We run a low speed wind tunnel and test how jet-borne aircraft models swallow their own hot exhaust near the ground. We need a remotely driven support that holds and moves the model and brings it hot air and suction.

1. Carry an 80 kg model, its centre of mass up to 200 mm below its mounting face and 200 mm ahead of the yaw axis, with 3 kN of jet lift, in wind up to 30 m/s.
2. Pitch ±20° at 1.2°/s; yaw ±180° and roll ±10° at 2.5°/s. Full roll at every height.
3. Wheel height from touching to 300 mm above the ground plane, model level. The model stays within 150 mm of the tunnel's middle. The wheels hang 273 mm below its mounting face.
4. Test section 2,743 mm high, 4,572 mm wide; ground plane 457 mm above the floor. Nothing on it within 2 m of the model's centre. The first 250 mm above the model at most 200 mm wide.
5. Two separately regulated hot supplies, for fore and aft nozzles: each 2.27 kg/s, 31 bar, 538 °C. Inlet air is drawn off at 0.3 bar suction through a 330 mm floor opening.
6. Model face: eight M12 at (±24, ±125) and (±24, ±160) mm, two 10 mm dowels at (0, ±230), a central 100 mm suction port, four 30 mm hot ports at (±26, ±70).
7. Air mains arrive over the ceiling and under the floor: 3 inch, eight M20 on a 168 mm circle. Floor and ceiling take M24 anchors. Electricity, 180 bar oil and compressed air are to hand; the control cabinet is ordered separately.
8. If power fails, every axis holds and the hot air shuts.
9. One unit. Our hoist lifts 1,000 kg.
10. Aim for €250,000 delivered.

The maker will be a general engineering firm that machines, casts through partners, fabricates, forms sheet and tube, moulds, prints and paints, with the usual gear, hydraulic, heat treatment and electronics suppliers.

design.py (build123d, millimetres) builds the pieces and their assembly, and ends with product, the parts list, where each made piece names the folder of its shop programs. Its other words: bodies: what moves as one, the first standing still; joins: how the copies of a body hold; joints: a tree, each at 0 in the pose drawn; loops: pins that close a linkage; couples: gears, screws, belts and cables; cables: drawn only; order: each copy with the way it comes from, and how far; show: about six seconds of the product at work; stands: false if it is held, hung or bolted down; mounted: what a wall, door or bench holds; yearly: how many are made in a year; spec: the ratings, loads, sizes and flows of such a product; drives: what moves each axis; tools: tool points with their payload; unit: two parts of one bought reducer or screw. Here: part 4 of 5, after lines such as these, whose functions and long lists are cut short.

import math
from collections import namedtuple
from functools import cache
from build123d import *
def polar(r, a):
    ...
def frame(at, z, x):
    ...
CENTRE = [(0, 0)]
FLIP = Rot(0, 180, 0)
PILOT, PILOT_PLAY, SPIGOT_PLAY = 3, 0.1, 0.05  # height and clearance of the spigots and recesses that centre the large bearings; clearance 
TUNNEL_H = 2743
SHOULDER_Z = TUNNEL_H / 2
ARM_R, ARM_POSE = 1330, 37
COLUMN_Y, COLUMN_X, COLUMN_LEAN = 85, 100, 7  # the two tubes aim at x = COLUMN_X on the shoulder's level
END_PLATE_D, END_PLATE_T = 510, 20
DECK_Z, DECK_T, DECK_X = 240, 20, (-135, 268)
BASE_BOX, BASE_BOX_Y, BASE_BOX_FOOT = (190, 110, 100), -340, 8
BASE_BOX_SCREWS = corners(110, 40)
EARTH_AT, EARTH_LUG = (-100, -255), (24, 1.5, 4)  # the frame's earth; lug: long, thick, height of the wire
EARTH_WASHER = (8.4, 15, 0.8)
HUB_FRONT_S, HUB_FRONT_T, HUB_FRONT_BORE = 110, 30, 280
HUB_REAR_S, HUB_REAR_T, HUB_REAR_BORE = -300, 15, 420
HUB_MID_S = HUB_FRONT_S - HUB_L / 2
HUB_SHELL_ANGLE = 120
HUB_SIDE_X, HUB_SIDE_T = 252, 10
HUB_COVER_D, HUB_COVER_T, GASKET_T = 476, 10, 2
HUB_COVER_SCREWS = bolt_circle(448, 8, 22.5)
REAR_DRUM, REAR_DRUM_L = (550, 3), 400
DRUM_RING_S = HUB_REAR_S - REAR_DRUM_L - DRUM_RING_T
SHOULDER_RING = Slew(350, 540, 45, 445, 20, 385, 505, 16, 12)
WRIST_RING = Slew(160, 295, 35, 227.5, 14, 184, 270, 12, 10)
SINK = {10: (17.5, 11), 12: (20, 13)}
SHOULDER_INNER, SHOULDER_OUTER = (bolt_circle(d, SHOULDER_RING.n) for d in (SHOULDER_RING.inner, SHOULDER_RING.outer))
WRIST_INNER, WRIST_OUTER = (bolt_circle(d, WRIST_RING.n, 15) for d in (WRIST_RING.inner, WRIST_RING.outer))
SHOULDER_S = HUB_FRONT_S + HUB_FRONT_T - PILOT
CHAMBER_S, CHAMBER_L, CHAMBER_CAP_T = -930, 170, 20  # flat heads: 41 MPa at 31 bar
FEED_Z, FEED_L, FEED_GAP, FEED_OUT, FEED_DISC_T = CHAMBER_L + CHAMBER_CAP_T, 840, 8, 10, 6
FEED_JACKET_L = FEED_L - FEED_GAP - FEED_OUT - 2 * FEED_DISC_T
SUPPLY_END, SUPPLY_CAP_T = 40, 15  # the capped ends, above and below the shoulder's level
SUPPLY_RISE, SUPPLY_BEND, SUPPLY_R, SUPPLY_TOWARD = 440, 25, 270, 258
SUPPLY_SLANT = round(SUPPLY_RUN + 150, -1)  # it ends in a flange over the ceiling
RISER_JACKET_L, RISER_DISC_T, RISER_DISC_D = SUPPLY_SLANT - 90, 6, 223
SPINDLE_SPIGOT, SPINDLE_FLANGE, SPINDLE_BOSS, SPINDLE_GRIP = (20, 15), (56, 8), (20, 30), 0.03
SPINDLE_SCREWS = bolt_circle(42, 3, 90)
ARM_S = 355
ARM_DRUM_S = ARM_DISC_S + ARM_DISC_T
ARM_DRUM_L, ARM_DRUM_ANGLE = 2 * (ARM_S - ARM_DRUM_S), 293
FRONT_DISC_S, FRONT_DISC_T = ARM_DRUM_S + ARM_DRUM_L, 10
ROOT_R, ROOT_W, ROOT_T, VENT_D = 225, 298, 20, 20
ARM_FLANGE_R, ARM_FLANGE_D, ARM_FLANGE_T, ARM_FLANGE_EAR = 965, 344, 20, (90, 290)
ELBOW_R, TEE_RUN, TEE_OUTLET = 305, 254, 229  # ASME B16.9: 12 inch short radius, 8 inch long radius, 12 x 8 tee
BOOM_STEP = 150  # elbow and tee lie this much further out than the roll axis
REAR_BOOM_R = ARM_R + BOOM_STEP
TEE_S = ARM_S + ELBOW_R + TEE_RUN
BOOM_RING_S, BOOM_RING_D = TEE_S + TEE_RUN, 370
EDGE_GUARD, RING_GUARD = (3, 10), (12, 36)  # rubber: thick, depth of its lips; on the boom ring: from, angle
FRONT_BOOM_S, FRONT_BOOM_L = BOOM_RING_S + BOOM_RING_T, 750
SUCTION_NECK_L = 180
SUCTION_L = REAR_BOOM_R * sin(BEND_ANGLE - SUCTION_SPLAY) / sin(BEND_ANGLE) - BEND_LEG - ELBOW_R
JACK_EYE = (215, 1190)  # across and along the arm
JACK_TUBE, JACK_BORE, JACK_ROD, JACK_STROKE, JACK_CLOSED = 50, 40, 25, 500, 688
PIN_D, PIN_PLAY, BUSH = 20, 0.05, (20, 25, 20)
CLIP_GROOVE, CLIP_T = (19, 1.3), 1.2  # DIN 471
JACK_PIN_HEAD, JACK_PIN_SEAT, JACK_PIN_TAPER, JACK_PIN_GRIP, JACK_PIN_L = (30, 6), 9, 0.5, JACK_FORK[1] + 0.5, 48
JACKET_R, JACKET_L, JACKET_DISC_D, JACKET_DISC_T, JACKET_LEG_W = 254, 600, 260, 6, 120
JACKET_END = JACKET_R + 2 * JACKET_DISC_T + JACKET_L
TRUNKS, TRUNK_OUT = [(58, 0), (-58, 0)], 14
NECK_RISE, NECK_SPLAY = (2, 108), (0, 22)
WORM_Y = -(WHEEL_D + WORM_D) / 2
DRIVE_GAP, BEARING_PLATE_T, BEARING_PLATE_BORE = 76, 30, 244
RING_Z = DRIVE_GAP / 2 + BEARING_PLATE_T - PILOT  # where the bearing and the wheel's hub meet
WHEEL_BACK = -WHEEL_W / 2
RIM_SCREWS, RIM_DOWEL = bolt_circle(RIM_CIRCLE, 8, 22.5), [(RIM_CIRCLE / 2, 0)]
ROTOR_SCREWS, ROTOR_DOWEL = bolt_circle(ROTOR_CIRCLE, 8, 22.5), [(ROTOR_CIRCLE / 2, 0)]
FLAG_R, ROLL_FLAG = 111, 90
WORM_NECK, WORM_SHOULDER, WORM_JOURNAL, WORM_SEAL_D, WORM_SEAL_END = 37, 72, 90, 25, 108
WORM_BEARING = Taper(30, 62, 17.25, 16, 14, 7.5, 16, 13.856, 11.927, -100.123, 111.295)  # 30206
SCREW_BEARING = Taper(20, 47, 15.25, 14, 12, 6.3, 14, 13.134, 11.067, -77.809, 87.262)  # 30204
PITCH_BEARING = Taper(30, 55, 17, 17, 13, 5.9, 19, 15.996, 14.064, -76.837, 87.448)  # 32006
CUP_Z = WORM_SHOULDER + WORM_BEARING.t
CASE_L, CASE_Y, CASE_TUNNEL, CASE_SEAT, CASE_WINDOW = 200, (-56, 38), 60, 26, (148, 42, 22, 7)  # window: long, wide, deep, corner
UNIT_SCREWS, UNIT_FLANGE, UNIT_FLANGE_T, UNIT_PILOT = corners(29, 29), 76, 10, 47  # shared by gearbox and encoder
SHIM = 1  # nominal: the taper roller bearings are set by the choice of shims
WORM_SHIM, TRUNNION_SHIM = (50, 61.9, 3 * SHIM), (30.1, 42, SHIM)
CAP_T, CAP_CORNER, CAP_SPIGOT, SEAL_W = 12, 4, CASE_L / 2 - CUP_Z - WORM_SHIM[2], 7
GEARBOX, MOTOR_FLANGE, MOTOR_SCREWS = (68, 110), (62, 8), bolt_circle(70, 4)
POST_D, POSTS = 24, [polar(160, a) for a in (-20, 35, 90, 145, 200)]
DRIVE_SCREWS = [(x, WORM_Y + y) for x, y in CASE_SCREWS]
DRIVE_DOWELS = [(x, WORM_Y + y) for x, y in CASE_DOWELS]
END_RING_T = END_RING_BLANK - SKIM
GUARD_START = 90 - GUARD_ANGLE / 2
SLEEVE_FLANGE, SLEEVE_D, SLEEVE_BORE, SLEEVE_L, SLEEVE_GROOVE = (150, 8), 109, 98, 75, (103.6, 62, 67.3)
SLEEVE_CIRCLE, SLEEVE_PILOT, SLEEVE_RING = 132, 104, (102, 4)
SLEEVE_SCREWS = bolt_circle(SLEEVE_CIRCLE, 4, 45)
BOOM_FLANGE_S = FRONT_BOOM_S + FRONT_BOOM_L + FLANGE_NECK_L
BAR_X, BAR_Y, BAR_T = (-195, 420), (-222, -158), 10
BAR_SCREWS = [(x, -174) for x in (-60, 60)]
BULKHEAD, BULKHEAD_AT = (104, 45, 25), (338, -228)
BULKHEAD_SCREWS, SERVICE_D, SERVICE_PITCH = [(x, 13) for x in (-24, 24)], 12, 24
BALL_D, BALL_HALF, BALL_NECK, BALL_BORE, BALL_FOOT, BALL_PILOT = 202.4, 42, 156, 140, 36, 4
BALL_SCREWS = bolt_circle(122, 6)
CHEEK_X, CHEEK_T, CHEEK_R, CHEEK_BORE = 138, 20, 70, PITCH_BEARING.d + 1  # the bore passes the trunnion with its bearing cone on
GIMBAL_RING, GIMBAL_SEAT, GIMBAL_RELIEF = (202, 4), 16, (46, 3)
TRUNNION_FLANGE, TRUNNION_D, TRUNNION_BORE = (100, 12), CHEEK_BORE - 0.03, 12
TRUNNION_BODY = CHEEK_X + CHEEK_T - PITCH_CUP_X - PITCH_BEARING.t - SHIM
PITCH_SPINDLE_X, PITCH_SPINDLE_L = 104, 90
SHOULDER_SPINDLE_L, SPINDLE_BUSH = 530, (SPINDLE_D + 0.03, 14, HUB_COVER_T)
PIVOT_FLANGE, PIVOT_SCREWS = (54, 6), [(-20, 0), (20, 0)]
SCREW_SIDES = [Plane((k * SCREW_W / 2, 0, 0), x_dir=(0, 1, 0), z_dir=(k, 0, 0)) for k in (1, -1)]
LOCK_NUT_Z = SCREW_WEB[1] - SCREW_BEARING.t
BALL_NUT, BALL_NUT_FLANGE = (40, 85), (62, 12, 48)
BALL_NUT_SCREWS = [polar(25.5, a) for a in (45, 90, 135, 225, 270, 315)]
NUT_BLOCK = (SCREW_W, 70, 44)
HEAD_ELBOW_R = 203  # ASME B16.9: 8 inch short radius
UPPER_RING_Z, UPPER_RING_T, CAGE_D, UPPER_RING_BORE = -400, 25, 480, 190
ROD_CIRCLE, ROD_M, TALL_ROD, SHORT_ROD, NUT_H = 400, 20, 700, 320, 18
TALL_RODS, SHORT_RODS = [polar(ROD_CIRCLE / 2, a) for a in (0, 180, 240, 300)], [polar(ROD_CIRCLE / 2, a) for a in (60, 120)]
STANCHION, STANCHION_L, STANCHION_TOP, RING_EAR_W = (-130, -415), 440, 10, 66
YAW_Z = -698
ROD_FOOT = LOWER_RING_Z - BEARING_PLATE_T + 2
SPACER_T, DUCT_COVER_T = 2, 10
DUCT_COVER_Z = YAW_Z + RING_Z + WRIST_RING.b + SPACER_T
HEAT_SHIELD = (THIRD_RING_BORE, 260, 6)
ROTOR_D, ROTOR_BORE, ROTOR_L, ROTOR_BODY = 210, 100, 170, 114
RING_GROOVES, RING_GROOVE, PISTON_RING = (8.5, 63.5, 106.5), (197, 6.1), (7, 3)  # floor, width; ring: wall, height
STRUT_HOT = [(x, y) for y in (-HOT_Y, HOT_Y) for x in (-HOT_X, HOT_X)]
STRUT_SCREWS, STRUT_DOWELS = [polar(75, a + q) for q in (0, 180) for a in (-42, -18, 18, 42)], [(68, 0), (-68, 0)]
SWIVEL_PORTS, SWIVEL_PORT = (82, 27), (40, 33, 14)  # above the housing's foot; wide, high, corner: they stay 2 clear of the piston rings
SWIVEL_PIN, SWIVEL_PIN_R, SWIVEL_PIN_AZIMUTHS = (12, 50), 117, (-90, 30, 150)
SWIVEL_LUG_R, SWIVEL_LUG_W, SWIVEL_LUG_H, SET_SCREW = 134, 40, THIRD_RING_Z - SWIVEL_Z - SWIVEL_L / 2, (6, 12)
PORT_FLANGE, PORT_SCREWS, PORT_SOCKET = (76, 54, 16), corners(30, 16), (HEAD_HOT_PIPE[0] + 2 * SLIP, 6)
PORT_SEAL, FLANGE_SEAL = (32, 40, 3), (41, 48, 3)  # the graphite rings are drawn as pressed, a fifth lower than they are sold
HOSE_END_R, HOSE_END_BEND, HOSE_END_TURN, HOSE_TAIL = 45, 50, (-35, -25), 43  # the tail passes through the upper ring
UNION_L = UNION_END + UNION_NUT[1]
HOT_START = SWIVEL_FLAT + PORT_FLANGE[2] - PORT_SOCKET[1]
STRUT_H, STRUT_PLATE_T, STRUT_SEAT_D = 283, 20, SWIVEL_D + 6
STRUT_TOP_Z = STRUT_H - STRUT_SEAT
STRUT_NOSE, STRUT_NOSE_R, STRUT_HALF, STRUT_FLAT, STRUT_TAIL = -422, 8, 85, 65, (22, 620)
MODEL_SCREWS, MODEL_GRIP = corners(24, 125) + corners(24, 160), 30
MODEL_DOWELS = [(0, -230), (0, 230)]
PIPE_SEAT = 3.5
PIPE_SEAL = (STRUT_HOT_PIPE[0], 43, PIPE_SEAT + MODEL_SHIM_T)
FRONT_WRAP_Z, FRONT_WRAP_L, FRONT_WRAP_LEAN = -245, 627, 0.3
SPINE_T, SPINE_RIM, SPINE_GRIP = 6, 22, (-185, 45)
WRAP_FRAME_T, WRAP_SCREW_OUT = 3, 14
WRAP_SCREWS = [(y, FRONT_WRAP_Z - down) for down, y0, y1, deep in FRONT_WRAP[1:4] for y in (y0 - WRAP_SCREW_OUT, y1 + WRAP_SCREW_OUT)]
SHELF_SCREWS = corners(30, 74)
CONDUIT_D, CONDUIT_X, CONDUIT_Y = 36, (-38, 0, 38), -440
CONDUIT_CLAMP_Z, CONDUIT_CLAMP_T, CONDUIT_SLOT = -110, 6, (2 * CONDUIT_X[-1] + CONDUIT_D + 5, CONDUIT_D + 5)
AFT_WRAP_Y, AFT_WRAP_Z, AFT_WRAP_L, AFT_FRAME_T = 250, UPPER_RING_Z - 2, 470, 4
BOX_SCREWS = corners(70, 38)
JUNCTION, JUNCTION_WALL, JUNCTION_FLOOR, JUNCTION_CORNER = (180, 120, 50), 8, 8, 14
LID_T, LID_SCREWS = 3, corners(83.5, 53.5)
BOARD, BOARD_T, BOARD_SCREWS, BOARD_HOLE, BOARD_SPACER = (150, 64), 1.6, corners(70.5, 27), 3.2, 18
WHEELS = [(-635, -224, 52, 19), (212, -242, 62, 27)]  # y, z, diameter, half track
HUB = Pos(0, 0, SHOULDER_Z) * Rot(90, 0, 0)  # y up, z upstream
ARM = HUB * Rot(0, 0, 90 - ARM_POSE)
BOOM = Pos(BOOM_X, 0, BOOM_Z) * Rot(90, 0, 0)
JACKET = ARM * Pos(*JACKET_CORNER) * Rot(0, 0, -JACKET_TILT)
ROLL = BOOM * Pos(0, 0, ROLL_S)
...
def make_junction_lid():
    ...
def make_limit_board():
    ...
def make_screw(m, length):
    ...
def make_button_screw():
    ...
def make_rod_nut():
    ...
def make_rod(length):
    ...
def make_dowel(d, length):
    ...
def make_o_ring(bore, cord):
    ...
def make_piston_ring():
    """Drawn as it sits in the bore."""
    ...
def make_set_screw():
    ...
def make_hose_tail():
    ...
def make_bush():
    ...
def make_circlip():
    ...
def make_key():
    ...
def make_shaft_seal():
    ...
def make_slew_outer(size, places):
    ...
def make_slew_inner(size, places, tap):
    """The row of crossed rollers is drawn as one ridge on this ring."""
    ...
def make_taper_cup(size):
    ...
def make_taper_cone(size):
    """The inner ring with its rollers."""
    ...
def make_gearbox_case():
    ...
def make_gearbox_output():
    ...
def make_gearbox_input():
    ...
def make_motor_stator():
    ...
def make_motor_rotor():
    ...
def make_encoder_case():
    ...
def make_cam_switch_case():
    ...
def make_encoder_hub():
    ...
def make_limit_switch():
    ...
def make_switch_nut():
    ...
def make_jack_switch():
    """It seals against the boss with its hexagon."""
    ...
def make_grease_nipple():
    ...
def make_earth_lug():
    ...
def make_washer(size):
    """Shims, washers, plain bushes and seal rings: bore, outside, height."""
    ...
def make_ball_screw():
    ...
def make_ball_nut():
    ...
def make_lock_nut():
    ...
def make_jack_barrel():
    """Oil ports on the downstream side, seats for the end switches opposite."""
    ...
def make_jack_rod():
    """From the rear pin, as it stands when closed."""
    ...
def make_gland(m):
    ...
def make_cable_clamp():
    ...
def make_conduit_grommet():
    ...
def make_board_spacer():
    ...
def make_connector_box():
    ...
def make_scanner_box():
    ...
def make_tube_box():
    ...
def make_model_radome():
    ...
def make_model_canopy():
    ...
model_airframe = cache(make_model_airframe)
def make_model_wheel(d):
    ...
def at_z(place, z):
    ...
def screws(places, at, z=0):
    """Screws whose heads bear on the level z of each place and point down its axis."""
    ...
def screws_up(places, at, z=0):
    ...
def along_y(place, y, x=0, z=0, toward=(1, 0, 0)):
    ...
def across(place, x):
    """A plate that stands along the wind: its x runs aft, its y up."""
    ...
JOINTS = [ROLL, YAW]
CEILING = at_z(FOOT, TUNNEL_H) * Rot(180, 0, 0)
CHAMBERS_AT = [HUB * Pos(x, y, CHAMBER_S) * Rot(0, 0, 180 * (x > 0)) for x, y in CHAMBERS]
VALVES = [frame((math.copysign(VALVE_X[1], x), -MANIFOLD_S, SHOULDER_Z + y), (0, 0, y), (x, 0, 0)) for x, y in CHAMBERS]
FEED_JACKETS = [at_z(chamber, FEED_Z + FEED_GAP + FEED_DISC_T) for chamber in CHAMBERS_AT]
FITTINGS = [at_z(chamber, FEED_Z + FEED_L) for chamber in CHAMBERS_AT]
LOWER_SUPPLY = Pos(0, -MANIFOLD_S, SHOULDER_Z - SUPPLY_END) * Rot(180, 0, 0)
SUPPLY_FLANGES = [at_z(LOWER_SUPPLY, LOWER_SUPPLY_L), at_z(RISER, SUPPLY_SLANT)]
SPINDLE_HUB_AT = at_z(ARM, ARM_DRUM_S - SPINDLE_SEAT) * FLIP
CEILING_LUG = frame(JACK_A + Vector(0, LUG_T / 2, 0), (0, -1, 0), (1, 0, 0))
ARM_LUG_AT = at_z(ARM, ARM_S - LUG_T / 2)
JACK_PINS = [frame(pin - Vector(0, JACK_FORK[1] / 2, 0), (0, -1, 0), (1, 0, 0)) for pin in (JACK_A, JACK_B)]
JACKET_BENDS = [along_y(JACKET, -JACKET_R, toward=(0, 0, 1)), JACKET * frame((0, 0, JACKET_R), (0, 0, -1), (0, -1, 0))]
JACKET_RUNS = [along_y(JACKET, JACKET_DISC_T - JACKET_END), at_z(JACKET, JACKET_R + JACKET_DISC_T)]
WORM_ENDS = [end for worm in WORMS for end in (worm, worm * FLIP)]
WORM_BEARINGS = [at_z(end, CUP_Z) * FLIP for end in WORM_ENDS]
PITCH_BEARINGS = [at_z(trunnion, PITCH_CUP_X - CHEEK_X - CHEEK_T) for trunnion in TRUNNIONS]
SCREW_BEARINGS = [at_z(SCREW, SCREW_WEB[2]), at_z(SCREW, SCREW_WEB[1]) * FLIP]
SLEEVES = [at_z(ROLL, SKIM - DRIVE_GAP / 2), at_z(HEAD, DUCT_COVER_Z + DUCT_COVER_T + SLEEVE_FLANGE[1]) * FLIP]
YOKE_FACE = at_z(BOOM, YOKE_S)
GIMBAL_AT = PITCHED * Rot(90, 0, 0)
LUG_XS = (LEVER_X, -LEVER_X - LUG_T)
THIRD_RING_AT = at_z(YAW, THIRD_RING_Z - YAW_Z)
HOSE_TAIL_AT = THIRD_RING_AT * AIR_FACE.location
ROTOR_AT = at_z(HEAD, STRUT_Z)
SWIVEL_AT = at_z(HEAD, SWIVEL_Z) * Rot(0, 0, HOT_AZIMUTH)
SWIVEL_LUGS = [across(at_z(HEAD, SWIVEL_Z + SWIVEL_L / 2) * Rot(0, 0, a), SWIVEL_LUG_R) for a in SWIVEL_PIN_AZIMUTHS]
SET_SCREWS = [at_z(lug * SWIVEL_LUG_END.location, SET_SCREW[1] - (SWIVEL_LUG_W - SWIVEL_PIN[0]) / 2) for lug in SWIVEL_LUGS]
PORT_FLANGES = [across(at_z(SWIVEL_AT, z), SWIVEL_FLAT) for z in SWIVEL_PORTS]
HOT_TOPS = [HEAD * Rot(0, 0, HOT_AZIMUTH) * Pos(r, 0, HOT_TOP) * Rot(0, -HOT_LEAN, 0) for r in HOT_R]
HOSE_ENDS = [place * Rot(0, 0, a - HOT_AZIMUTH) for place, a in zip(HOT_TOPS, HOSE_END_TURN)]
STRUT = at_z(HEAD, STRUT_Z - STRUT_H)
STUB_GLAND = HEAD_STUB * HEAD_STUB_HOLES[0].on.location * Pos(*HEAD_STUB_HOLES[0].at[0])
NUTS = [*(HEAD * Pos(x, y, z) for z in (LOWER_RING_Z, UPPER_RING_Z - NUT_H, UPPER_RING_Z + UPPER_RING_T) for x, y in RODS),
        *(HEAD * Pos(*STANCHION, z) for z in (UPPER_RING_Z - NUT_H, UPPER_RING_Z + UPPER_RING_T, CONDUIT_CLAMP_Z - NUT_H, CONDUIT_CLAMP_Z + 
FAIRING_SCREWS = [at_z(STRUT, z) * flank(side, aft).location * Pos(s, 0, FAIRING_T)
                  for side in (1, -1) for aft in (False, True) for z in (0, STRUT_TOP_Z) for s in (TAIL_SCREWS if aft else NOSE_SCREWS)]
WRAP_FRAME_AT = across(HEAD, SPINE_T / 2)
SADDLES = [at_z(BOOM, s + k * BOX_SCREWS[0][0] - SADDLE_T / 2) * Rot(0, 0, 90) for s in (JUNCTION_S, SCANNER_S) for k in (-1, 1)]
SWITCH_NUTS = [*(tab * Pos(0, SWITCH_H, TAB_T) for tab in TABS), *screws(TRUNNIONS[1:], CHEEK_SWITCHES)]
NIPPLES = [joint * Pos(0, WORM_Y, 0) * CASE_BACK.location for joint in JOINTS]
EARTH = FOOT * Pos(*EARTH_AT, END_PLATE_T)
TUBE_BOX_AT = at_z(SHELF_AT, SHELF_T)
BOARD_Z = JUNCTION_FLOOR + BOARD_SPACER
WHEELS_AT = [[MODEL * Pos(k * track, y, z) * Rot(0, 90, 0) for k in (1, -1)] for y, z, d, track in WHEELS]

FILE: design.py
# Cap screws by their use: thread, length, places
CAP_SCREWS = {
    "Shoulder inner screw": (12, 50, screws_up([HUB], SHOULDER_INNER, HUB_FRONT_S)),
    "Shoulder outer screw": (12, 50, screws_up([ARM], SHOULDER_OUTER, SHOULDER_S + SINK[12][1])),
    "Hub cover screw": (10, 25, screws([HUB_COVER], HUB_COVER_SCREWS, HUB_COVER_T)),
    "Spindle screw": (6, 25, screws([SPINDLE_HUB_AT], SPINDLE_SCREWS, SPINDLE_FLANGE[1])),
    "Height encoder screw": (6, 20, screws(ENCODERS[3:], UNIT_SCREWS, UNIT_FLANGE_T)),
    "Connector box screw": (8, 25, screws([BASE_BOX_AT], BASE_BOX_SCREWS, BASE_BOX_FOOT)),
    "Earth screw": (8, 12, screws([EARTH], CENTRE, EARTH_LUG[1] + EARTH_WASHER[2])),
    "Post screw": (12, 120, screws_up(JOINTS, POSTS, -DRIVE_GAP / 2 - END_RING_T)),
    "Worm housing screw": (10, 120, screws_up(JOINTS, DRIVE_SCREWS, -DRIVE_GAP / 2 - END_RING_T)),
    "Gearbox screw": (6, 35, screws(DRIVES[:2], UNIT_SCREWS, UNIT_FLANGE_T)),
    "Encoder screw": (6, 35, screws(ENCODERS[:3], UNIT_SCREWS, UNIT_FLANGE_T)),
    "Pitch gearbox screw": (6, 25, screws(DRIVES[2:], UNIT_SCREWS, UNIT_FLANGE_T)),
    "Motor screw": (5, 16, screws(MOTORS, MOTOR_SCREWS, MOTOR_FLANGE[1])),
    "Rim screw": (10, 40, screws_up(JOINTS, RIM_SCREWS, WHEEL_BACK + SINK[10][1])),
    "Flag screw": (8, 12, screws_up([ROLL], [polar(FLAG_R, ROLL_FLAG)], WHEEL_BACK)),
    "Sleeve screw": (6, 16, screws(SLEEVES[:1], SLEEVE_SCREWS, SLEEVE_FLANGE[1]) + screws_up(SLEEVES[1:], SLEEVE_SCREWS)),
    "Roll bearing screw": (10, 40, screws([ROLL], WRIST_OUTER, RING_Z + WRIST_RING.b - SINK[10][1])),
    "Yoke screw": (10, 80, screws([YOKE_FACE], WRIST_INNER)),
    "Spigot screw": (6, 50, screws([YOKE_FACE], BALL_SCREWS, BALL_FOOT)),
    "Cross bar screw": (8, 25, screws([ROLL_BAR], BAR_SCREWS, BAR_T)),
    "Bulkhead screw": (6, 35, screws([BULKHEAD_ON], BULKHEAD_SCREWS, BULKHEAD[2])),
    "Trunnion screw": (6, 25, screws(TRUNNIONS[:1], UNIT_SCREWS, TRUNNION_FLANGE[1])),
    "Pivot screw": (6, 20, screws(PIVOTS, PIVOT_SCREWS, PIVOT_FLANGE[1])),
    "Ball nut screw": (6, 25, screws([NUT], BALL_NUT_SCREWS, NUT_BLOCK[2] / 2 + BALL_NUT_FLANGE[1])),
    "Yaw outer screw": (10, 65, screws([at_z(YAW, DUCT_COVER_Z - YAW_Z)], WRIST_OUTER, DUCT_COVER_T)),
    "Yaw inner screw": (10, 40, screws([YAW], WRIST_INNER, RING_Z + WRIST_RING.b - SINK[10][1])),
    "Rotor screw": (10, 90, screws([YAW], ROTOR_SCREWS, RING_Z + PILOT - SINK[10][1])),
    "Port screw": (8, 25, screws(PORT_FLANGES, PORT_SCREWS, PORT_FLANGE[2])),
    "Strut screw": (12, 40, screws_up([STRUT], STRUT_SCREWS, STRUT_TOP_Z)),
    "Model screw": (12, 50, screws_up([MODEL], MODEL_SCREWS, -MODEL_GRIP)),
    "Tube box screw": (5, 10, screws([TUBE_BOX_AT], SHELF_SCREWS, 4)),
    "Box screw": (6, 16, screws([JUNCTION_AT, SCANNER_AT], BOX_SCREWS, JUNCTION_FLOOR)),
    "Board screw": (3, 25, screws([JUNCTION_AT], BOARD_SCREWS, BOARD_Z + BOARD_T)),
    "Lid screw": (4, 10, screws([JUNCTION_AT], LID_SCREWS, JUNCTION[2] + LID_T)),
}


def placed(piece, places):
    return [place * piece for place in places]


def cap_screws(name):
    m, length, places = CAP_SCREWS[name]
    return placed(make_screw(m, length), places)


if __name__ == "__main__":
    assembly = Compound(children=[
        FOOT * make_base_plate(),  # Base plate-1
        at_z(FOOT, TUNNEL_H - END_PLATE_T) * make_ceiling_plate(),  # Ceiling plate-1
        *placed(make_column_tube(), [at_z(end, END_PLATE_T) * Rot(0, COLUMN_LEAN, 0) for end in (FOOT, CEILING)]),  # Column tube
        *placed(make_hub_deck(), [Pos(0, -HUB_MID_S, SHOULDER_Z + z) for z in (-DECK_Z, DECK_Z - DECK_T)]),  # Hub deck
        at_z(HUB, HUB_FRONT_S) * make_hub_front_plate(),  # Hub front plate-1
        at_z(HUB, HUB_REAR_S) * make_hub_rear_plate(),  # Hub rear plate-1
        frame((HUB_SIDE_X, -HUB_MID_S, SHOULDER_Z), (1, 0, 0), (0, 0, 1)) * make_hub_side(),  # Hub side-1
        at_z(HUB, HUB_REAR_S + HUB_REAR_T) * Rot(0, 0, 180 - HUB_SHELL_ANGLE / 2) * make_hub_shell(),  # Hub shell-1
        at_z(HUB, HUB_REAR_S - REAR_DRUM_L) * Rot(0, 0, -90) * make_rear_drum(),  # Rear drum-1
        at_z(HUB, DRUM_RING_S) * make_drum_ring(),  # Drum ring-1
        at_z(HUB, HUB_REAR_S - GASKET_T) * make_hub_gasket(),  # Hub gasket-1
        HUB_COVER * make_hub_cover(),  # Hub cover-1
        HUB_COVER * make_washer(SPINDLE_BUSH),  # Spindle bush-1
        CEILING_LUG * make_ceiling_lug(),  # Ceiling lug-1
        BASE_BOX_AT * make_connector_box(),  # Connector box-1
        EARTH * make_earth_lug(),  # Earth lug-1
        at_z(EARTH, EARTH_LUG[1]) * make_washer(EARTH_WASHER),  # Earth washer-1
        *placed(make_chamber_tube(), CHAMBERS_AT),  # Chamber tube
        *placed(make_chamber_cap(), [at_z(chamber, -CHAMBER_CAP_T) for chamber in CHAMBERS_AT]),  # Chamber cap
        *placed(make_chamber_head(), [at_z(chamber, CHAMBER_L) for chamber in CHAMBERS_AT]),  # Chamber head
        *placed(make_feed_pipe(), [at_z(chamber, FEED_Z) for chamber in CHAMBERS_AT]),  # Feed pipe
        *placed(make_feed_guide(), [at_z(jacket, -FEED_DISC_T) for jacket in FEED_JACKETS]),  # Feed guide
        *placed(make_feed_insulation(), FEED_JACKETS),  # Feed insulation
        *placed(make_feed_jacket(), FEED_JACKETS),  # Feed jacket
        *placed(make_feed_anchor(), [at_z(jacket, FEED_JACKET_L) for jacket in FEED_JACKETS]),  # Feed anchor
        *placed(make_line_fitting(), FITTINGS),  # Line fitting
        *placed(make_control_valve(), VALVES),  # Control valve
        SUPPLY * make_upper_supply_pipe(),  # Upper supply pipe-1
        LOWER_SUPPLY * make_lower_supply_pipe(),  # Lower supply pipe-1
        *placed(make_supply_cap(), [at_z(end, -SUPPLY_CAP_T) for end in (SUPPLY, LOWER_SUPPLY)]),  # Supply cap
        *placed(make_supply_flange(), SUPPLY_FLANGES),  # Supply flange
        *placed(make_riser_disc(), [at_z(CUFF, -RISER_DISC_T), RISER, at_z(RISER, RISER_DISC_T + RISER_JACKET_L)]),  # Riser disc
        CUFF * make_riser_cuff(),  # Riser cuff-1
        CUFF * make_cuff_insulation(),  # Cuff insulation-1
        at_z(RISER, RISER_DISC_T) * make_riser_jacket(),  # Riser jacket-1
        at_z(RISER, RISER_DISC_T) * make_riser_insulation(),  # Riser insulation-1
        at_z(HUB, SHOULDER_S) * make_slew_inner(SHOULDER_RING, SHOULDER_INNER, True),  # Shoulder bearing inner ring-1
        at_z(ARM, SHOULDER_S + SHOULDER_RING.b) * FLIP * make_slew_outer(SHOULDER_RING, SHOULDER_OUTER),  # Shoulder bearing outer ring-1
        at_z(ARM, ARM_DRUM_S) * FLIP * make_arm_disc(),  # Arm disc-1
        SPINDLE_HUB_AT * make_spindle_hub(),  # Spindle hub-1
        at_z(SPINDLE_HUB_AT, -SPINDLE_SPIGOT[1]) * make_shoulder_spindle(),  # Shoulder spindle-1
        at_z(ARM, ARM_DRUM_S) * Rot(0, 0, 270 - ARM_DRUM_ANGLE / 2) * make_arm_drum(),  # Arm drum-1
        at_z(ARM, FRONT_DISC_S) * make_shoulder_disc(),  # Shoulder disc-1
        along_y(ARM, ROOT_R - ROOT_T, z=ARM_S) * make_root_plate(),  # Root plate-1
        along_y(ARM, ROOT_R, z=ARM_S) * make_arm_tube(),  # Arm tube-1
        along_y(ARM, ARM_FLANGE_R, z=ARM_S) * make_arm_flange(),  # Arm flange-1
        along_y(ARM, ARM_FLANGE_R + ARM_FLANGE_T, z=ARM_S) * make_boom_stub(),  # Boom stub-1
        along_y(ARM, REAR_BOOM_R - ELBOW_R, z=ARM_S, toward=(0, 0, 1)) * make_boom_elbow(),  # Boom elbow-1
        ARM_LUG_AT * make_arm_lug(),  # Arm lug-1
        TEE * make_boom_tee(),  # Boom tee-1
        ARM * Pos(0, ARM_R, BOOM_RING_S) * make_boom_ring(),  # Boom ring-1
        ARM * Pos(0, ARM_R + BOOM_STEP, BOOM_RING_S) * Rot(0, 0, RING_GUARD[0]) * make_ring_edge_guard(),  # Ring edge guard-1
        at_z(BOOM, FRONT_BOOM_S) * make_front_boom(),  # Front boom-1
        at_z(BOOM, FRONT_BOOM_S + FRONT_BOOM_L) * make_flange_neck(),  # Flange neck-1
        at_z(SUCTION, FRONT_DISC_S + FRONT_DISC_T) * make_suction_stub(),  # Suction stub-1
        at_z(SUCTION, TEE_S - ELBOW_R) * Rot(0, 0, 90) * make_suction_elbow(),  # Suction elbow-1
        along_y(SUCTION, ELBOW_R, z=TEE_S) * make_suction_pipe(),  # Suction pipe-1
        along_y(SUCTION, ELBOW_R + SUCTION_L, z=TEE_S, toward=(-1, 0, 0)) * make_suction_bend(),  # Suction bend-1
        across(TEE, TEE_OUTLET + SUCTION_NECK_L) * make_suction_collar(),  # Suction collar-1
        across(TEE, TEE_OUTLET) * make_suction_neck(),  # Suction neck-1
        *placed(make_trunk_pipe(), [along_y(JACKET, -JACKET_END - TRUNK_OUT, x, toward=(0, 0, 1)) for x, y in TRUNKS]),  # Trunk pipe

        *placed(make_jacket_tube(), JACKET_RUNS),  # Jacket tube
        *placed(make_trunk_insulation(), JACKET_RUNS),  # Trunk insulation
        *placed(make_jacket_disc(), [at_z(run, -JACKET_DISC_T) for run in JACKET_RUNS]),  # Jacket disc
        at_z(JACKET_RUNS[0], JACKET_L) * make_arm_hanger(),  # Arm hanger-1
        at_z(JACKET_RUNS[1], JACKET_L) * make_boom_hanger(),  # Boom hanger-1
        JACKET_BENDS[0] * make_bend_insulation(1),  # Inner bend insulation-1
        JACKET_BENDS[0] * make_bend_insulation(-1),  # Outer bend insulation-1
        *placed(make_jacket_elbow_half(), JACKET_BENDS),  # Jacket elbow half
        GOOSENECKS[0] * make_gooseneck(NECK_RISE[0]),  # Short gooseneck-1
        GOOSENECKS[1] * make_gooseneck(NECK_RISE[1]),  # Tall gooseneck-1
        *placed(make_line_branch(), BRANCHES),  # Line branch
        JACK * make_jack_barrel(),  # Jack barrel-1
        at_z(JACK, JACK_L - JACK_CLOSED) * make_jack_rod(),  # Jack rod-1
        *placed(make_jack_pin(), JACK_PINS),  # Jack pin
        *placed(make_circlip(), [at_z(pin, -JACK_PIN_GRIP - CLIP_T) for pin in JACK_PINS]),  # Circlip
        *placed(make_bush(), [CEILING_LUG, ARM_LUG_AT * Pos(*JACK_EYE), *(at_z(block * side.location, -BUSH[2]) for block in (SCREW, NUT) for side in SCREW_SIDES)]),  # Bush
        *placed(make_box_saddle(), SADDLES),  # Box saddle
        JUNCTION_AT * make_junction_box(),  # Junction box-1
        at_z(JUNCTION_AT, JUNCTION[2]) * make_junction_lid(),  # Junction lid-1
        at_z(JUNCTION_AT, BOARD_Z) * make_limit_board(),  # Limit board-1
        *placed(make_board_spacer(), screws([JUNCTION_AT], BOARD_SCREWS, JUNCTION_FLOOR)),  # Board spacer
        *placed(make_gland(12), GLANDS),  # Box gland
        SCANNER_AT * make_scanner_box(),  # Scanner box-1
        at_z(BOOM, BOOM_FLANGE_S) * make_boom_flange(),  # Boom flange-1
        at_z(ROLL, -DRIVE_GAP / 2) * Rot(0, 0, GUARD_START) * make_roll_guard(),  # Roll guard-1
        at_z(YAW, -DRIVE_GAP / 2) * Rot(0, 0, GUARD_START) * make_yaw_guard(),  # Yaw guard-1
        at_z(ROLL, DRIVE_GAP / 2) * make_roll_plate(),  # Roll plate-1
        ROLL_BAR * make_cross_bar(),  # Cross bar-1
        ROLL_BAR * Pos(BULKHEAD_AT[0], BAR_Y[1], 0) * Rot(0, 0, 90) * make_bar_edge_guard(),  # Bar edge guard-1
        BULKHEAD_ON * make_tube_bulkhead(),  # Tube bulkhead-1
        *placed(make_post(), screws(JOINTS, POSTS, -DRIVE_GAP / 2)),  # Post
        *placed(make_switch_tab(), TABS),  # Switch tab
        *placed(make_limit_switch(), SWITCHES[:4]),  # Limit switch
        *placed(make_switch_nut(), SWITCH_NUTS),  # Switch nut
        *placed(make_jack_switch(), SWITCHES[4:]),  # Jack switch
        *placed(make_duct_sleeve(), SLEEVES),  # Duct sleeve
        *placed(make_o_ring(*SLEEVE_RING), [at_z(sleeve, sum(SLEEVE_GROOVE[1:]) / 2) for sleeve in SLEEVES]),  # Sleeve O-ring
        *placed(make_worm_wheel(), JOINTS),  # Worm wheel
        ROLL * make_roll_hub(),  # Roll hub-1
        YAW * make_yaw_hub(),  # Yaw hub-1
        *placed(make_dowel(10, 30), screws(JOINTS, RIM_DOWEL, -WHEEL_BACK - 15)),  # Rim dowel
        *placed(make_slew_outer(WRIST_RING, WRIST_OUTER), [at_z(joint, RING_Z) for joint in JOINTS]),  # Wrist bearing outer ring
        *placed(make_slew_inner(WRIST_RING, WRIST_INNER, False), [at_z(joint, RING_Z) for joint in JOINTS]),  # Wrist bearing inner ring
        *placed(make_worm_housing(), [joint * Pos(0, WORM_Y, 0) for joint in JOINTS]),  # Worm housing
        *placed(make_dowel(10, 40), [at for joint in JOINTS for z in (DRIVE_GAP / 2 - 16, -DRIVE_GAP / 2 - END_RING_T) for at in screws([joint], DRIVE_DOWELS, z)]),  # Housing dowel
        *placed(make_worm(), WORMS),  # Worm
        *placed(make_taper_cup(WORM_BEARING), WORM_BEARINGS),  # Worm bearing cup
        *placed(make_taper_cone(WORM_BEARING), WORM_BEARINGS),  # Worm bearing cone
        *placed(make_washer(WORM_SHIM), [at_z(end, CUP_Z) for end in WORM_ENDS]),  # Worm shim
        *placed(make_grease_nipple(), NIPPLES),  # Grease nipple
        *placed(make_worm_cap(), [at_z(end, CASE_L / 2) for end in WORM_ENDS]),  # Worm cap
        *placed(make_shaft_seal(), [at_z(end, WORM_SEAL_END - PILOT - SEAL_W) for end in WORM_ENDS]),  # Shaft seal
        *placed(make_key(), DRIVES),  # Key
        *placed(make_gearbox_case(), DRIVES[:2]),  # Gearbox case
        *placed(make_gearbox_output(), DRIVES[:2]),  # Gearbox output
        *placed(make_gearbox_input(), DRIVES[:2]),  # Gearbox input
        DRIVES[2] * make_gearbox_case(),  # Pitch gearbox case-1
        DRIVES[2] * make_gearbox_output(),  # Pitch gearbox output-1
        DRIVES[2] * make_gearbox_input(),  # Pitch gearbox input-1
        *placed(make_motor_stator(), MOTORS),  # Motor stator
        *placed(make_motor_rotor(), MOTORS),  # Motor rotor
        *placed(make_encoder_case(), ENCODERS[:1] + ENCODERS[2:]),  # Encoder case
        *placed(make_encoder_hub(), ENCODERS[:1] + ENCODERS[2:]),  # Encoder hub
        ENCODERS[1] * make_cam_switch_case(),  # Cam switch case-1
        ENCODERS[1] * make_encoder_hub(),  # Cam switch hub-1
        YOKE_FACE * FLIP * make_yoke_plate(),  # Yoke plate-1
        *placed(make_yoke_cheek(), [at_z(trunnion, -CHEEK_T) for trunnion in TRUNNIONS]),  # Yoke cheek
        *placed(make_screw_lug(), [across(YOKE, x) for x in LUG_XS]),  # Screw lug
        YOKE_FACE * make_ball_spigot(),  # Ball spigot-1
        *placed(make_trunnion(), TRUNNIONS),  # Trunnion
        *placed(make_washer(TRUNNION_SHIM), [at_z(trunnion, -TRUNNION_BODY - SHIM) for trunnion in TRUNNIONS]),  # Trunnion shim
        *placed(make_taper_cup(PITCH_BEARING), PITCH_BEARINGS),  # Pitch bearing cup
        *placed(make_taper_cone(PITCH_BEARING), PITCH_BEARINGS),  # Pitch bearing cone
        *placed(make_pivot_pin(), PIVOTS),  # Pivot pin
        SCREW * make_screw_housing(),  # Screw housing-1
        *placed(make_taper_cup(SCREW_BEARING), SCREW_BEARINGS),  # Screw bearing cup
        *placed(make_taper_cone(SCREW_BEARING), SCREW_BEARINGS),  # Screw bearing cone
        SCREW * make_ball_screw(),  # Ball screw-1
        at_z(SCREW, LOCK_NUT_Z) * FLIP * make_lock_nut(),  # Lock nut-1
        at_z(NUT, NUT_BLOCK[2] / 2) * make_ball_nut(),  # Ball nut-1
        NUT * make_nut_block(),  # Nut block-1
        GIMBAL_AT * make_gimbal_block(),  # Gimbal block-1
        GIMBAL_AT * make_o_ring(*GIMBAL_RING),  # Gimbal O-ring-1
        PITCHED * frame((-PITCH_SPINDLE_X, 0, 0), (-1, 0, 0), (0, 1, 0)) * make_pitch_spindle(),  # Pitch spindle-1
        *placed(make_pitch_lever(), [across(PITCHED, x) for x in LUG_XS]),  # Pitch lever
        at_z(HEAD, -HEAD_ELBOW_R) * Rot(0, 0, 90) * make_head_elbow(),  # Head elbow-1
        HEAD_STUB * make_head_stub(),  # Head stub-1
        STUB_GLAND * make_gland(16),  # Umbilical gland-1
        at_z(HEAD, UPPER_RING_Z) * make_upper_ring(),  # Upper ring-1
        at_z(YAW, DRIVE_GAP / 2) * make_lower_ring(),  # Lower ring-1
        THIRD_RING_AT * make_third_ring(),  # Third ring-1
        at_z(THIRD_RING_AT, -HEAT_SHIELD[2]) * make_washer(HEAT_SHIELD),  # Heat shield-1
        HOSE_TAIL_AT * make_hose_tail(),  # Hose tail-1
        *placed(make_rod(TALL_ROD), screws_up([HEAD], TALL_RODS, ROD_FOOT)),  # Tall rod
        *placed(make_rod(SHORT_ROD), screws_up([HEAD], SHORT_RODS, ROD_FOOT)),  # Short rod
        HEAD * Pos(*STANCHION, STANCHION_TOP) * make_rod(STANCHION_L),  # Stanchion-1
        *placed(make_rod_nut(), NUTS),  # Rod nut
        at_z(YAW, RING_Z + WRIST_RING.b) * make_cover_spacer(),  # Cover spacer-1
        at_z(HEAD, DUCT_COVER_Z) * make_duct_cover(),  # Duct cover-1
        at_z(HEAD, DUCT_COVER_Z + DUCT_COVER_T) * make_bellows(),  # Bellows-1
        SWIVEL_AT * make_swivel_housing(),  # Swivel housing-1
        *placed(make_swivel_lug(), SWIVEL_LUGS),  # Swivel lug
        *placed(make_dowel(*SWIVEL_PIN), [at_z(lug, SWIVEL_PIN_R - SWIVEL_LUG_R) for lug in SWIVEL_LUGS]),  # Swivel pin
        *placed(make_set_screw(), SET_SCREWS),  # Pin set screw
        ROTOR_AT * make_swivel_rotor(),  # Swivel rotor-1
        *placed(make_dowel(12, 30), screws([YAW], ROTOR_DOWEL, WHEEL_BACK - 15)),  # Rotor dowel
        *placed(make_dowel(10, 30), screws([ROTOR_AT], STRUT_DOWELS, -12)),  # Strut dowel
        *placed(make_piston_ring(), [at_z(ROTOR_AT, z - RING_GROOVE[1] / 2 + k * PISTON_RING[1]) * Rot(0, 0, 180 * k) for z in RING_GROOVES for k in range(2)]),  # Piston ring
        *placed(make_port_flange(), PORT_FLANGES),  # Port flange
        SWIVEL_AT * frame((HOT_START, 0, SWIVEL_PORTS[0]), (1, 0, 0), (0, 0, 1)) * make_fore_hot_pipe(),  # Fore hot pipe-1
        SWIVEL_AT * frame((HOT_START, 0, SWIVEL_PORTS[1]), (1, 0, 0), (0, 0, 1)) * make_aft_hot_pipe(),  # Aft hot pipe-1
        *placed(make_pipe_union(), screws(HOT_TOPS, CENTRE, -HOSE_TAIL - UNION_L)),  # Pipe union
        *placed(make_hose_end(), HOSE_ENDS),  # Hose end
        across(HEAD, -SPINE_T / 2) * make_wrap_spine(),  # Wrap spine-1
        SHELF_AT * make_wrap_shelf(),  # Wrap shelf-1
        TUBE_BOX_AT * make_tube_box(),  # Tube box-1
        WRAP_FRAME_AT * make_front_wrap_frame(),  # Front wrap frame-1
        *placed(make_button_screw(), screws([WRAP_FRAME_AT], WRAP_SCREWS, WRAP_FRAME_T)),  # Wrap screw
        HEAD * frame((SPINE_T / 2 + WRAP_FRAME_T, 0, FRONT_WRAP_Z), (1, 0, 0), (0, 0, -1)) * make_near_front_wrap(),  # Near front wrap-1
        HEAD * frame((-SPINE_T / 2, 0, FRONT_WRAP_Z), (-1, 0, 0), (0, 0, -1)) * make_far_front_wrap(),  # Far front wrap-1
        HEAD * frame((0, AFT_WRAP_Y, UPPER_RING_Z), (0, -1, 0), (1, 0, 0)) * make_aft_wrap_frame(),  # Aft wrap frame-1
        along_y(HEAD, AFT_WRAP_Y, z=AFT_WRAP_Z, toward=(0, 0, -1)) * make_aft_wrap(),  # Aft wrap-1
        at_z(HEAD, CONDUIT_CLAMP_Z) * make_conduit_clamp(),  # Conduit clamp-1
        HEAD * Pos(0, CONDUIT_Y, CONDUIT_CLAMP_Z) * make_conduit_grommet(),  # Conduit grommet-1
        *placed(make_cable_clamp(), CABLE_CLAMPS),  # Cable clamp
        STRUT * make_strut_foot(),  # Strut foot-1
        at_z(STRUT, STRUT_TOP_Z) * make_strut_top(),  # Strut top-1
        at_z(STRUT, STRUT_PLATE_T) * make_strut_duct(),  # Strut duct-1
        *placed(make_strut_hot_pipe(), screws([STRUT], STRUT_HOT)),  # Strut hot pipe
        *placed(make_washer(PORT_SEAL), screws([STRUT], STRUT_HOT, STRUT_H - PORT_SEAL[2])),  # Port seal
        *placed(make_washer(FLANGE_SEAL), PORT_FLANGES),  # Flange seal
        *placed(make_washer(PIPE_SEAL), screws([STRUT], STRUT_HOT, PIPE_SEAT - PIPE_SEAL[2])),  # Pipe seal
        STRUT * Pos(0, STRUT_NOSE, STRUT_PLATE_T) * make_strut_nose(),  # Strut nose-1
        STRUT * make_near_fairing(),  # Near fairing-1
        STRUT * make_far_fairing(),  # Far fairing-1
        *placed(make_button_screw(), FAIRING_SCREWS),  # Fairing screw
        MODEL * make_model_shim(),  # Model shim-1
        *placed(make_dowel(10, 30), screws([MODEL], MODEL_DOWELS, -14)),  # Model dowel
        MODEL * model_airframe(),  # Model airframe-1
        MODEL * make_model_radome(),  # Model radome-1
        MODEL * make_model_canopy(),  # Model canopy-1
        *placed(make_model_wheel(WHEELS[0][2]), WHEELS_AT[0]),  # Model nose wheel
        *placed(make_model_wheel(WHEELS[1][2]), WHEELS_AT[1]),  # Model main wheel
        *cap_screws("Shoulder inner screw"),  # Shoulder inner screw
        *cap_screws("Shoulder outer screw"),  # Shoulder outer screw
        *cap_screws("Hub cover screw"),  # Hub cover screw
        *cap_screws("Spindle screw"),  # Spindle screw
        *cap_screws("Height encoder screw"),  # Height encoder screw
        *cap_screws("Connector box screw"),  # Connector box screw
        *cap_screws("Earth screw"),  # Earth screw
        *cap_screws("Post screw"),  # Post screw
        *cap_screws("Worm housing screw"),  # Worm housing screw
        *cap_screws("Gearbox screw"),  # Gearbox screw
        *cap_screws("Encoder screw"),  # Encoder screw
        *cap_screws("Pitch gearbox screw"),  # Pitch gearbox screw
        *cap_screws("Motor screw"),  # Motor screw
        *cap_screws("Rim screw"),  # Rim screw
        *cap_screws("Flag screw"),  # Flag screw
        *cap_screws("Sleeve screw"),  # Sleeve screw
        *cap_screws("Roll bearing screw"),  # Roll bearing screw
        *cap_screws("Yoke screw"),  # Yoke screw
        *cap_screws("Spigot screw"),  # Spigot screw
        *cap_screws("Cross bar screw"),  # Cross bar screw
        *cap_screws("Bulkhead screw"),  # Bulkhead screw
        *cap_screws("Trunnion screw"),  # Trunnion screw
        *cap_screws("Pivot screw"),  # Pivot screw
        *cap_screws("Ball nut screw"),  # Ball nut screw
        *cap_screws("Yaw outer screw"),  # Yaw outer screw
        *cap_screws("Yaw inner screw"),  # Yaw inner screw
        *cap_screws("Rotor screw"),  # Rotor screw
        *cap_screws("Port screw"),  # Port screw
        *cap_screws("Strut screw"),  # Strut screw
        *cap_screws("Model screw"),  # Model screw
        *cap_screws("Tube box screw"),  # Tube box screw
        *cap_screws("Box screw"),  # Box screw
        *cap_screws("Board screw"),  # Board screw
        *cap_screws("Lid screw"),  # Lid screw
    ])


# ================================================================ product
def of(name, k=0, n=1):
    """The k-th set of n copies."""
    return [f"{name}-{k * n + i + 1}" for i in range(n)]


def every(name):
    return of(name, 0, len(CAP_SCREWS[name][2]))


def one(names):
    """Copies from a list of names; a name without a number is its first copy."""
    return [name if name[-1].isdigit() else name + "-1" for name in (names.split(", ") if isinstance(names, str) else names)]


def xyz(v):
    return [round(c, 4) for c in Vector(v)]


def put(names, toward=None, travel=60):
    return {"put": one(names), **({"from": xyz(toward), "travel": travel} if toward is not None else {})}


def put_along(names, *moves):
    return {"put": one(names), "path": [xyz(move) for move in moves]}


def wound(names):
    return {"put": one(names), "in_place": "wound"}


def aside(name, steps, toward, travel):
    return [{"group": name, "steps": steps}, {"put": ["@" + name], "from": xyz(toward), "travel": travel}]


def drive_in(name, k=0, n=None, reach=10):
    """A step that puts a set of cap screws in along their axes."""
    m, length, places = CAP_SCREWS[name]
    n = n or len(places)
    return put(of(name, k, n), way(places[k * n]), length + reach)


def copies(steps):
    return [name for step in steps for name in (copies(step["steps"]) if "group" in step else step["put"]) if name[0] != "@"]


def chain(how, names):
    names = one(names)
    return [[a, b, how] for a, b in zip(names, names[1:])]


def onto(how, host, guests):
    return [[guest, *one(host), how] for guest in one(guests)]


def pairs(how, guests, hosts):
    return [[a, b, how] for a, b in zip(one(guests), one(hosts))]


def female(holes):
    return [{"male": False, "d": holes.d, "pitch": holes.pitch, "from": xyz(point(holes.on.location, x, y)), "to": xyz(point(holes.on.location, x, y, -holes.depth))} for x, y in holes.at]


def thread(male, d, pitch, start, end):
    return {"male": male, "d": d, "pitch": pitch, "from": [0, 0, start], "to": [0, 0, end]}


X, Y, Z = Vector(1, 0, 0), Vector(0, 1, 0), Vector(0, 0, 1)
OUT_ARM, HEAD_UP, HEAD_AFT, SCREW_WAY = way(ARM, 0, 1, 0), way(HEAD), way(HEAD, 0, 1, 0), way(SCREW)


GEARBOXES = [[f"{name} {part}-{n}" for part in ("case", "output", "input")] for name, n in (("Gearbox", 1), ("Gearbox", 2), ("Pitch gearbox", 1))]
SENSORS = [[f"{name} {part}-{n}" for part in ("case", "hub")] for name, n in (("Encoder", 1), ("Cam switch", 1), ("Encoder", 2), ("Encoder", 3))]  # roll, yaw, pitch, height


def chamber_steps(k):
    return aside(f"chamber {k + 1}", [put(of("Chamber tube", k)), put(of("Chamber cap", k), Y), put(of("Chamber head", k), -Y), put(of("Feed pipe", k), -Y), put(of("Control valve", k), -way(VALVES[k], 1, 0, 0)),
                                      *(put(of(name, k), -Y, FEED_L + 20) for name in ("Feed guide", "Feed insulation", "Feed jacket", "Feed anchor")), put(of("Line fitting", k), -Y)], way(VALVES[k], 1, 0, 0), 500)


def motor_steps(k, screw, first):
    out = way(DRIVES[k])
    return [put(of("Key", k), way(DRIVES[k], 1, 0, 0), 50), put(GEARBOXES[k], out, 80), drive_in(screw, first, 4), put(of("Motor stator", k) + of("Motor rotor", k), out), drive_in("Motor screw", k, 4)]


def encoder_steps(k):
    return [put(SENSORS[k], way(ENCODERS[k])), drive_in("Encoder screw", k, 4)]


def wheel_steps(k, hub):
    back = -way(JOINTS[k])
    return [put(hub), put(of("Rim dowel", k), back), put(of("Worm wheel", k), back), drive_in("Rim screw", k, 8)]


def worm_drive_steps(k):
    steps = [put(of("Worm housing", k)), put(of("Housing dowel", 2 * k, 2), way(JOINTS[k])), put(of("Grease nipple", k), way(NIPPLES[k])), put(of("Worm", k), way(WORMS[k]), 260)]
    for end in (2 * k, 2 * k + 1):
        out = way(WORM_ENDS[end])
        steps += [put(of("Worm bearing cone", end) + of("Worm bearing cup", end), out, 100), put(of("Worm shim", end), out, 80), put(of("Worm cap", end), out, 80), put(of("Shaft seal", end), out, 80)]
    return aside(f"worm drive {k + 1}", steps + motor_steps(k, "Gearbox screw", k) + encoder_steps(k), way(JOINTS[k], 0, -1, 0), 150)


def slewing_steps(k, plate):
    """From the worm drive to the main bearing: the same for roll and yaw."""
    out = way(JOINTS[k])
    return [*worm_drive_steps(k), put(of("Housing dowel", 2 * k + 1, 2), -out), put(of("Post", k, 5), out, 100), put(plate, out), drive_in("Post screw", k, 5), drive_in("Worm housing screw", k, 4),
            put(of("Wrist bearing outer ring", k) + of("Wrist bearing inner ring", k), out)]


def switch_steps(*numbers):
    return [put(of(name, k), way(SWITCHES[k]), 80) for k in numbers for name in ("Limit switch", "Switch nut")]


def hot_pipe_steps(k, name):
    out = way(PORT_FLANGES[k])
    return [*aside(name.lower(), [put(name), put(of("Port flange", k), -out), put(of("Pipe union", k), way(HOT_TOPS[k])), put(of("Flange seal", k), -out)], out, 160), drive_in("Port screw", k, 4)]


# Hub box, arm drum, flange with its neck, third ring, gimbal and strut are each welded by themselves, and machined before they go on.
COLUMN_STEPS = [
    put("Base plate"), put("Column tube", Z),
    *aside("hub box", [put("Hub deck"), put("Hub front plate", -Y), put("Hub rear plate", Y), put("Hub side", X), put("Hub deck-2", Z), put("Hub shell", -X, 200)], Z, 60),
    put("Column tube-2", Z), put("Ceiling plate", Z), put("Ceiling lug", -Y), put("Rear drum", Y), put("Drum ring", Y), put("Cable clamp", -Y), put("Bush", -Y), put("Connector box", Z), drive_in("Connector box screw"),
    put("Earth lug", Z), put("Earth washer", Z), drive_in("Earth screw")]
RISER_STEPS = [
    put("Upper supply pipe"), put("Riser disc", -Z, SUPPLY_RISE + 20), put("Supply cap", -Z),
    *(put(name, way(RISER), SUPPLY_SLANT + 150) for name in ("Cuff insulation", "Riser cuff", "Riser disc-2", "Riser insulation", "Riser jacket", "Riser disc-3")), put("Supply flange-2", way(RISER))]
MANIFOLD_STEPS = [
    *chamber_steps(0), *chamber_steps(3), {"group": "upper supply", "steps": RISER_STEPS}, {"put": ["@upper supply"], "path": [xyz(-20 * X), xyz(700 * Y)]},
    *aside("lower supply", [put("Lower supply pipe"), put("Supply cap-2", Z), put("Supply flange", -Z)], -X, 500), *chamber_steps(1), *chamber_steps(2)]
DOWN_JACKET = way(JACKET, 0, -1, 0)

HOT_LINE_STEPS = [
    put(of("Trunk pipe", 0, 2)), put("Inner bend insulation", way(JACKET, 0, -1, 1), 150), put("Outer bend insulation", way(JACKET, 0, 1, -1), 150),
    put("Arm hanger", DOWN_JACKET, JACKET_END), put("Jacket disc-2", -Y, JACKET_END), put("Jacket elbow half-1", way(JACKET, -1, 0, 0), 150),
    put("Jacket elbow half-2", way(JACKET, 1, 0, 0), 150), put("Trunk insulation", DOWN_JACKET, JACKET_END), put("Jacket tube", DOWN_JACKET, JACKET_END), put("Jacket disc", DOWN_JACKET),
    put("Trunk insulation-2", -Y, JACKET_END), put("Jacket tube-2", -Y, JACKET_END), put("Boom hanger", -Y), put(of("Line branch", 0, 2), DOWN_JACKET), put("Short gooseneck, Tall gooseneck", -Y)]
ARM_STEPS = [
    put("Arm disc"), put("Root plate", -Y), put("Arm drum", -Y, 400), put("Shoulder disc", -Y), put("Arm tube", OUT_ARM), put("Arm flange", OUT_ARM), put("Boom stub", OUT_ARM),
    put("Boom elbow", OUT_ARM), put("Arm lug, Cable clamp-2", way(ARM, 1, 0, 0)), put("Boom tee", -Y), put("Suction neck", way(TEE, 1, 0, 0)), put("Suction collar", way(TEE, 1, 0, 0)), put("Suction stub", -Y), put("Suction elbow", -Y),
    put("Suction pipe", -Y, 300), put("Suction bend", -Y, 300), put("Boom ring", -Y), put("Front boom", -Y),
    *aside("roll flange", [put("Flange neck"), put("Boom flange", -Y)], -Y, 60), put(of("Switch tab", 0, 2), -Y), put("Roll guard", -Y), put(of("Box saddle", 0, 4), -X),
    *aside("hot line", HOT_LINE_STEPS, way(ARM, 1, 0, 0), 300), put("Bush-2", Y), put("Shoulder bearing outer ring, Shoulder bearing inner ring", Y, 560), drive_in("Shoulder outer screw")]
JACK_SWING = 8  # its rod end lifts off the arm's lug
JACK_STEPS = [
    {"group": "jack", "steps": [put("Jack barrel, Jack rod"), put(of("Jack switch", 0, 2), -Y)]},
    {"put": ["@jack"], "path": [xyz(80 * way(JACK).rotate(Axis.Y, JACK_SWING)), xyz(-400 * Y)], "turn": {"at": xyz(JACK_A), "axis": xyz(Y), "angle": JACK_SWING}},
    put(of("Jack pin", 0, 2), -Y), put(of("Circlip", 0, 2), Y)]
SPINDLE_STEPS = [*aside("spindle", [put("Spindle hub"), put("Shoulder spindle", Y)], Y, 950), drive_in("Spindle screw", reach=900)]
HUB_STEPS = [drive_in("Shoulder inner screw", reach=850), *SPINDLE_STEPS, put("Hub gasket", Y, 460), *aside("hub cover", [put("Hub cover"), put("Spindle bush", Y)], Y, 460), drive_in("Hub cover screw", reach=440),
             put(SENSORS[3], Y, 440), drive_in("Height encoder screw", reach=440)]
ROLL_WHEEL_STEPS = [*wheel_steps(0, "Roll hub"), drive_in("Flag screw")]
ROLL_STEPS = [
    *aside("roll sleeve", [put("Duct sleeve"), put("Sleeve O-ring", -Y)], -Y, 100), drive_in("Sleeve screw", 0, 4),
    *aside("roll wheel", ROLL_WHEEL_STEPS, -Y, 100), *slewing_steps(0, "Roll plate"), drive_in("Roll bearing screw"), *switch_steps(0, 1),
    put("Cross bar", -Y), drive_in("Cross bar screw"), put("Tube bulkhead", -Y), drive_in("Bulkhead screw")]
YOKE_STEPS = [
    *aside("yoke", [put("Yoke plate"), put(of("Yoke cheek", 0, 2), -Y), put(of("Screw lug", 0, 2), Z, 150)], -Y, 100), drive_in("Yoke screw"), put("Ball spigot", -Y, 250), drive_in("Spigot screw")]
UPPER_HEAD_STEPS = [
    put("Upper ring"), put("Head stub", HEAD_UP), *aside("gimbal", [put("Head elbow"), put("Gimbal block", HEAD_AFT), put(of("Pitch lever", 0, 2), HEAD_UP)], HEAD_UP, 60),
    put("Wrap spine", -HEAD_AFT, 100), put("Wrap shelf", X, 100), put("Aft wrap frame", -HEAD_UP), put("Gimbal O-ring", HEAD_AFT), put("Umbilical gland", -HEAD_AFT, 20),
    put("Pitch bearing cup-1", X), put("Pitch bearing cup-2", -X)]
ROTOR_STEPS = [put("Swivel rotor"), put("Rotor dowel", HEAD_UP), put(of("Strut dowel", 0, 2), -HEAD_UP), *(put(of("Piston ring", k), HEAD_UP if k > 2 else -HEAD_UP, ROTOR_L) for k in (2, 1, 0, 3, 4, 5))]
YAW_WHEEL_STEPS = wheel_steps(1, "Yaw hub")
HEAD_STEPS = [
    put("Third ring"), put(of("Swivel lug", 0, 3), -HEAD_UP), put("Yaw guard", HEAD_UP), put("Heat shield", -HEAD_UP, 100), put("Hose tail", way(HOSE_TAIL_AT)),
    *aside("swivel", [*ROTOR_STEPS, put("Swivel housing", -HEAD_UP, 140)], -HEAD_UP, 200),
    *(step for k, lug in enumerate(SWIVEL_LUGS) for step in (put(of("Swivel pin", k), way(lug)), put(of("Pin set screw", k), -HEAD_UP, 30))),
    *aside("yaw wheel", YAW_WHEEL_STEPS, HEAD_UP, 100), drive_in("Rotor screw"), *slewing_steps(1, "Lower ring"), drive_in("Yaw inner screw"),
    put("Cover spacer", HEAD_UP), put("Duct cover", HEAD_UP), drive_in("Yaw outer screw"), *aside("yaw sleeve", [put("Duct sleeve-2"), put("Sleeve O-ring-2", -HEAD_UP)], HEAD_UP, 100), drive_in("Sleeve screw", 1, 4),
    put("Bellows", HEAD_UP), put(of("Tall rod", 0, 4) + of("Short rod", 0, 2), HEAD_UP), put(of("Rod nut", 0, 6), HEAD_UP, TALL_ROD), put(of("Rod nut", 1, 6), HEAD_UP, TALL_ROD),
    *aside("upper head", UPPER_HEAD_STEPS, HEAD_UP, 600), put(of("Rod nut", 3, 4), HEAD_UP, 460), put_along("Rod nut-17", 60 * HEAD_UP, 200 * X), put_along("Rod nut-18", 60 * HEAD_UP, -200 * X),
    *hot_pipe_steps(0, "Fore hot pipe"), *hot_pipe_steps(1, "Aft hot pipe"), put(of("Hose end", 0, 2), way(HOT_TOPS[0]), 80),
    put("Stanchion", HEAD_UP, 80), put("Rod nut-19", -HEAD_UP), put("Rod nut-20", HEAD_UP, STANCHION_L), put("Rod nut-21", HEAD_UP, 200), put("Conduit clamp", HEAD_UP, 200), put("Rod nut-22", HEAD_UP, 200),
    put("Conduit grommet", HEAD_UP), put("Tube box", X, 120), drive_in("Tube box screw")]
# Each cone is pressed on at the bench by a sleeve on its inner ring, with the trunnion's flange on the anvil.
PITCH_STEPS = [put("Pitch spindle", -X, 80), *aside("near trunnion", [put("Trunnion-1"), put("Trunnion shim-1", -X), put("Pitch bearing cone-1", -X)], X, 60), drive_in("Trunnion screw"),
               *aside("far trunnion", [put("Trunnion-2"), put("Trunnion shim-2", X), put("Pitch bearing cone-2", X)], -X, 100), *encoder_steps(2), *switch_steps(2, 3)]
SCREW_STEPS = [
    put("Ball screw, Ball nut"), *aside("nut block", [put("Nut block"), put("Bush-5", X), put("Bush-6", -X)], -SCREW_WAY, 320), drive_in("Ball nut screw"),
    put("Screw bearing cone-1, Screw bearing cup-1", -SCREW_WAY, 120), *aside("screw housing", [put("Screw housing"), put("Bush-3", X), put("Bush-4", -X)], -SCREW_WAY, 120),
    put("Screw bearing cone-2, Screw bearing cup-2", -SCREW_WAY, 100), put("Lock nut", -SCREW_WAY, 80), *motor_steps(2, "Pitch gearbox screw", 0)]
PIVOT_STEPS = [step for k in range(4) for step in (put(of("Pivot pin", k), way(PIVOTS[k])), drive_in("Pivot screw", k, 2))]
STRUT_STEPS = [
    *aside("strut", [put("Strut top"), put(of("Strut hot pipe", 0, 4), -HEAD_UP), put("Strut duct, Strut nose", -HEAD_UP, STRUT_H), put("Strut foot", -HEAD_UP),
                     put(of("Model dowel", 0, 2), -HEAD_UP), put(of("Port seal", 0, 4), HEAD_UP)], -HEAD_UP, 60),
    *(put_along([f"Strut screw-{k + 1}" for k, (x, y) in enumerate(STRUT_SCREWS) if x * side > 0], -50 * HEAD_UP, 200 * side * X) for side in (1, -1)),
    put("Model shim", -HEAD_UP), put(of("Pipe seal", 0, 4), -HEAD_UP),
    *aside("model", [put("Model airframe"), put("Model radome", -HEAD_AFT), put("Model canopy", HEAD_UP), put("Model nose wheel-1, Model main wheel-1", X, 25), put("Model nose wheel-2, Model main wheel-2", -X, 25)],
           -HEAD_UP, 100), drive_in("Model screw", reach=200),
    put("Near fairing", X, 100), put("Far fairing", -X, 100), *(put(of("Fairing screw", k, 6), way(FAIRING_SCREWS[6 * k]), 30) for k in range(4))]
WRAP_STEPS = [*aside("near wrap", [put("Front wrap frame"), put("Near front wrap", X)], X, 200), put(of("Wrap screw", 0, len(WRAP_SCREWS)), X, 30),
              put("Far front wrap", -X - 2 * HEAD_UP, 200), put("Aft wrap", HEAD_AFT, 450)]
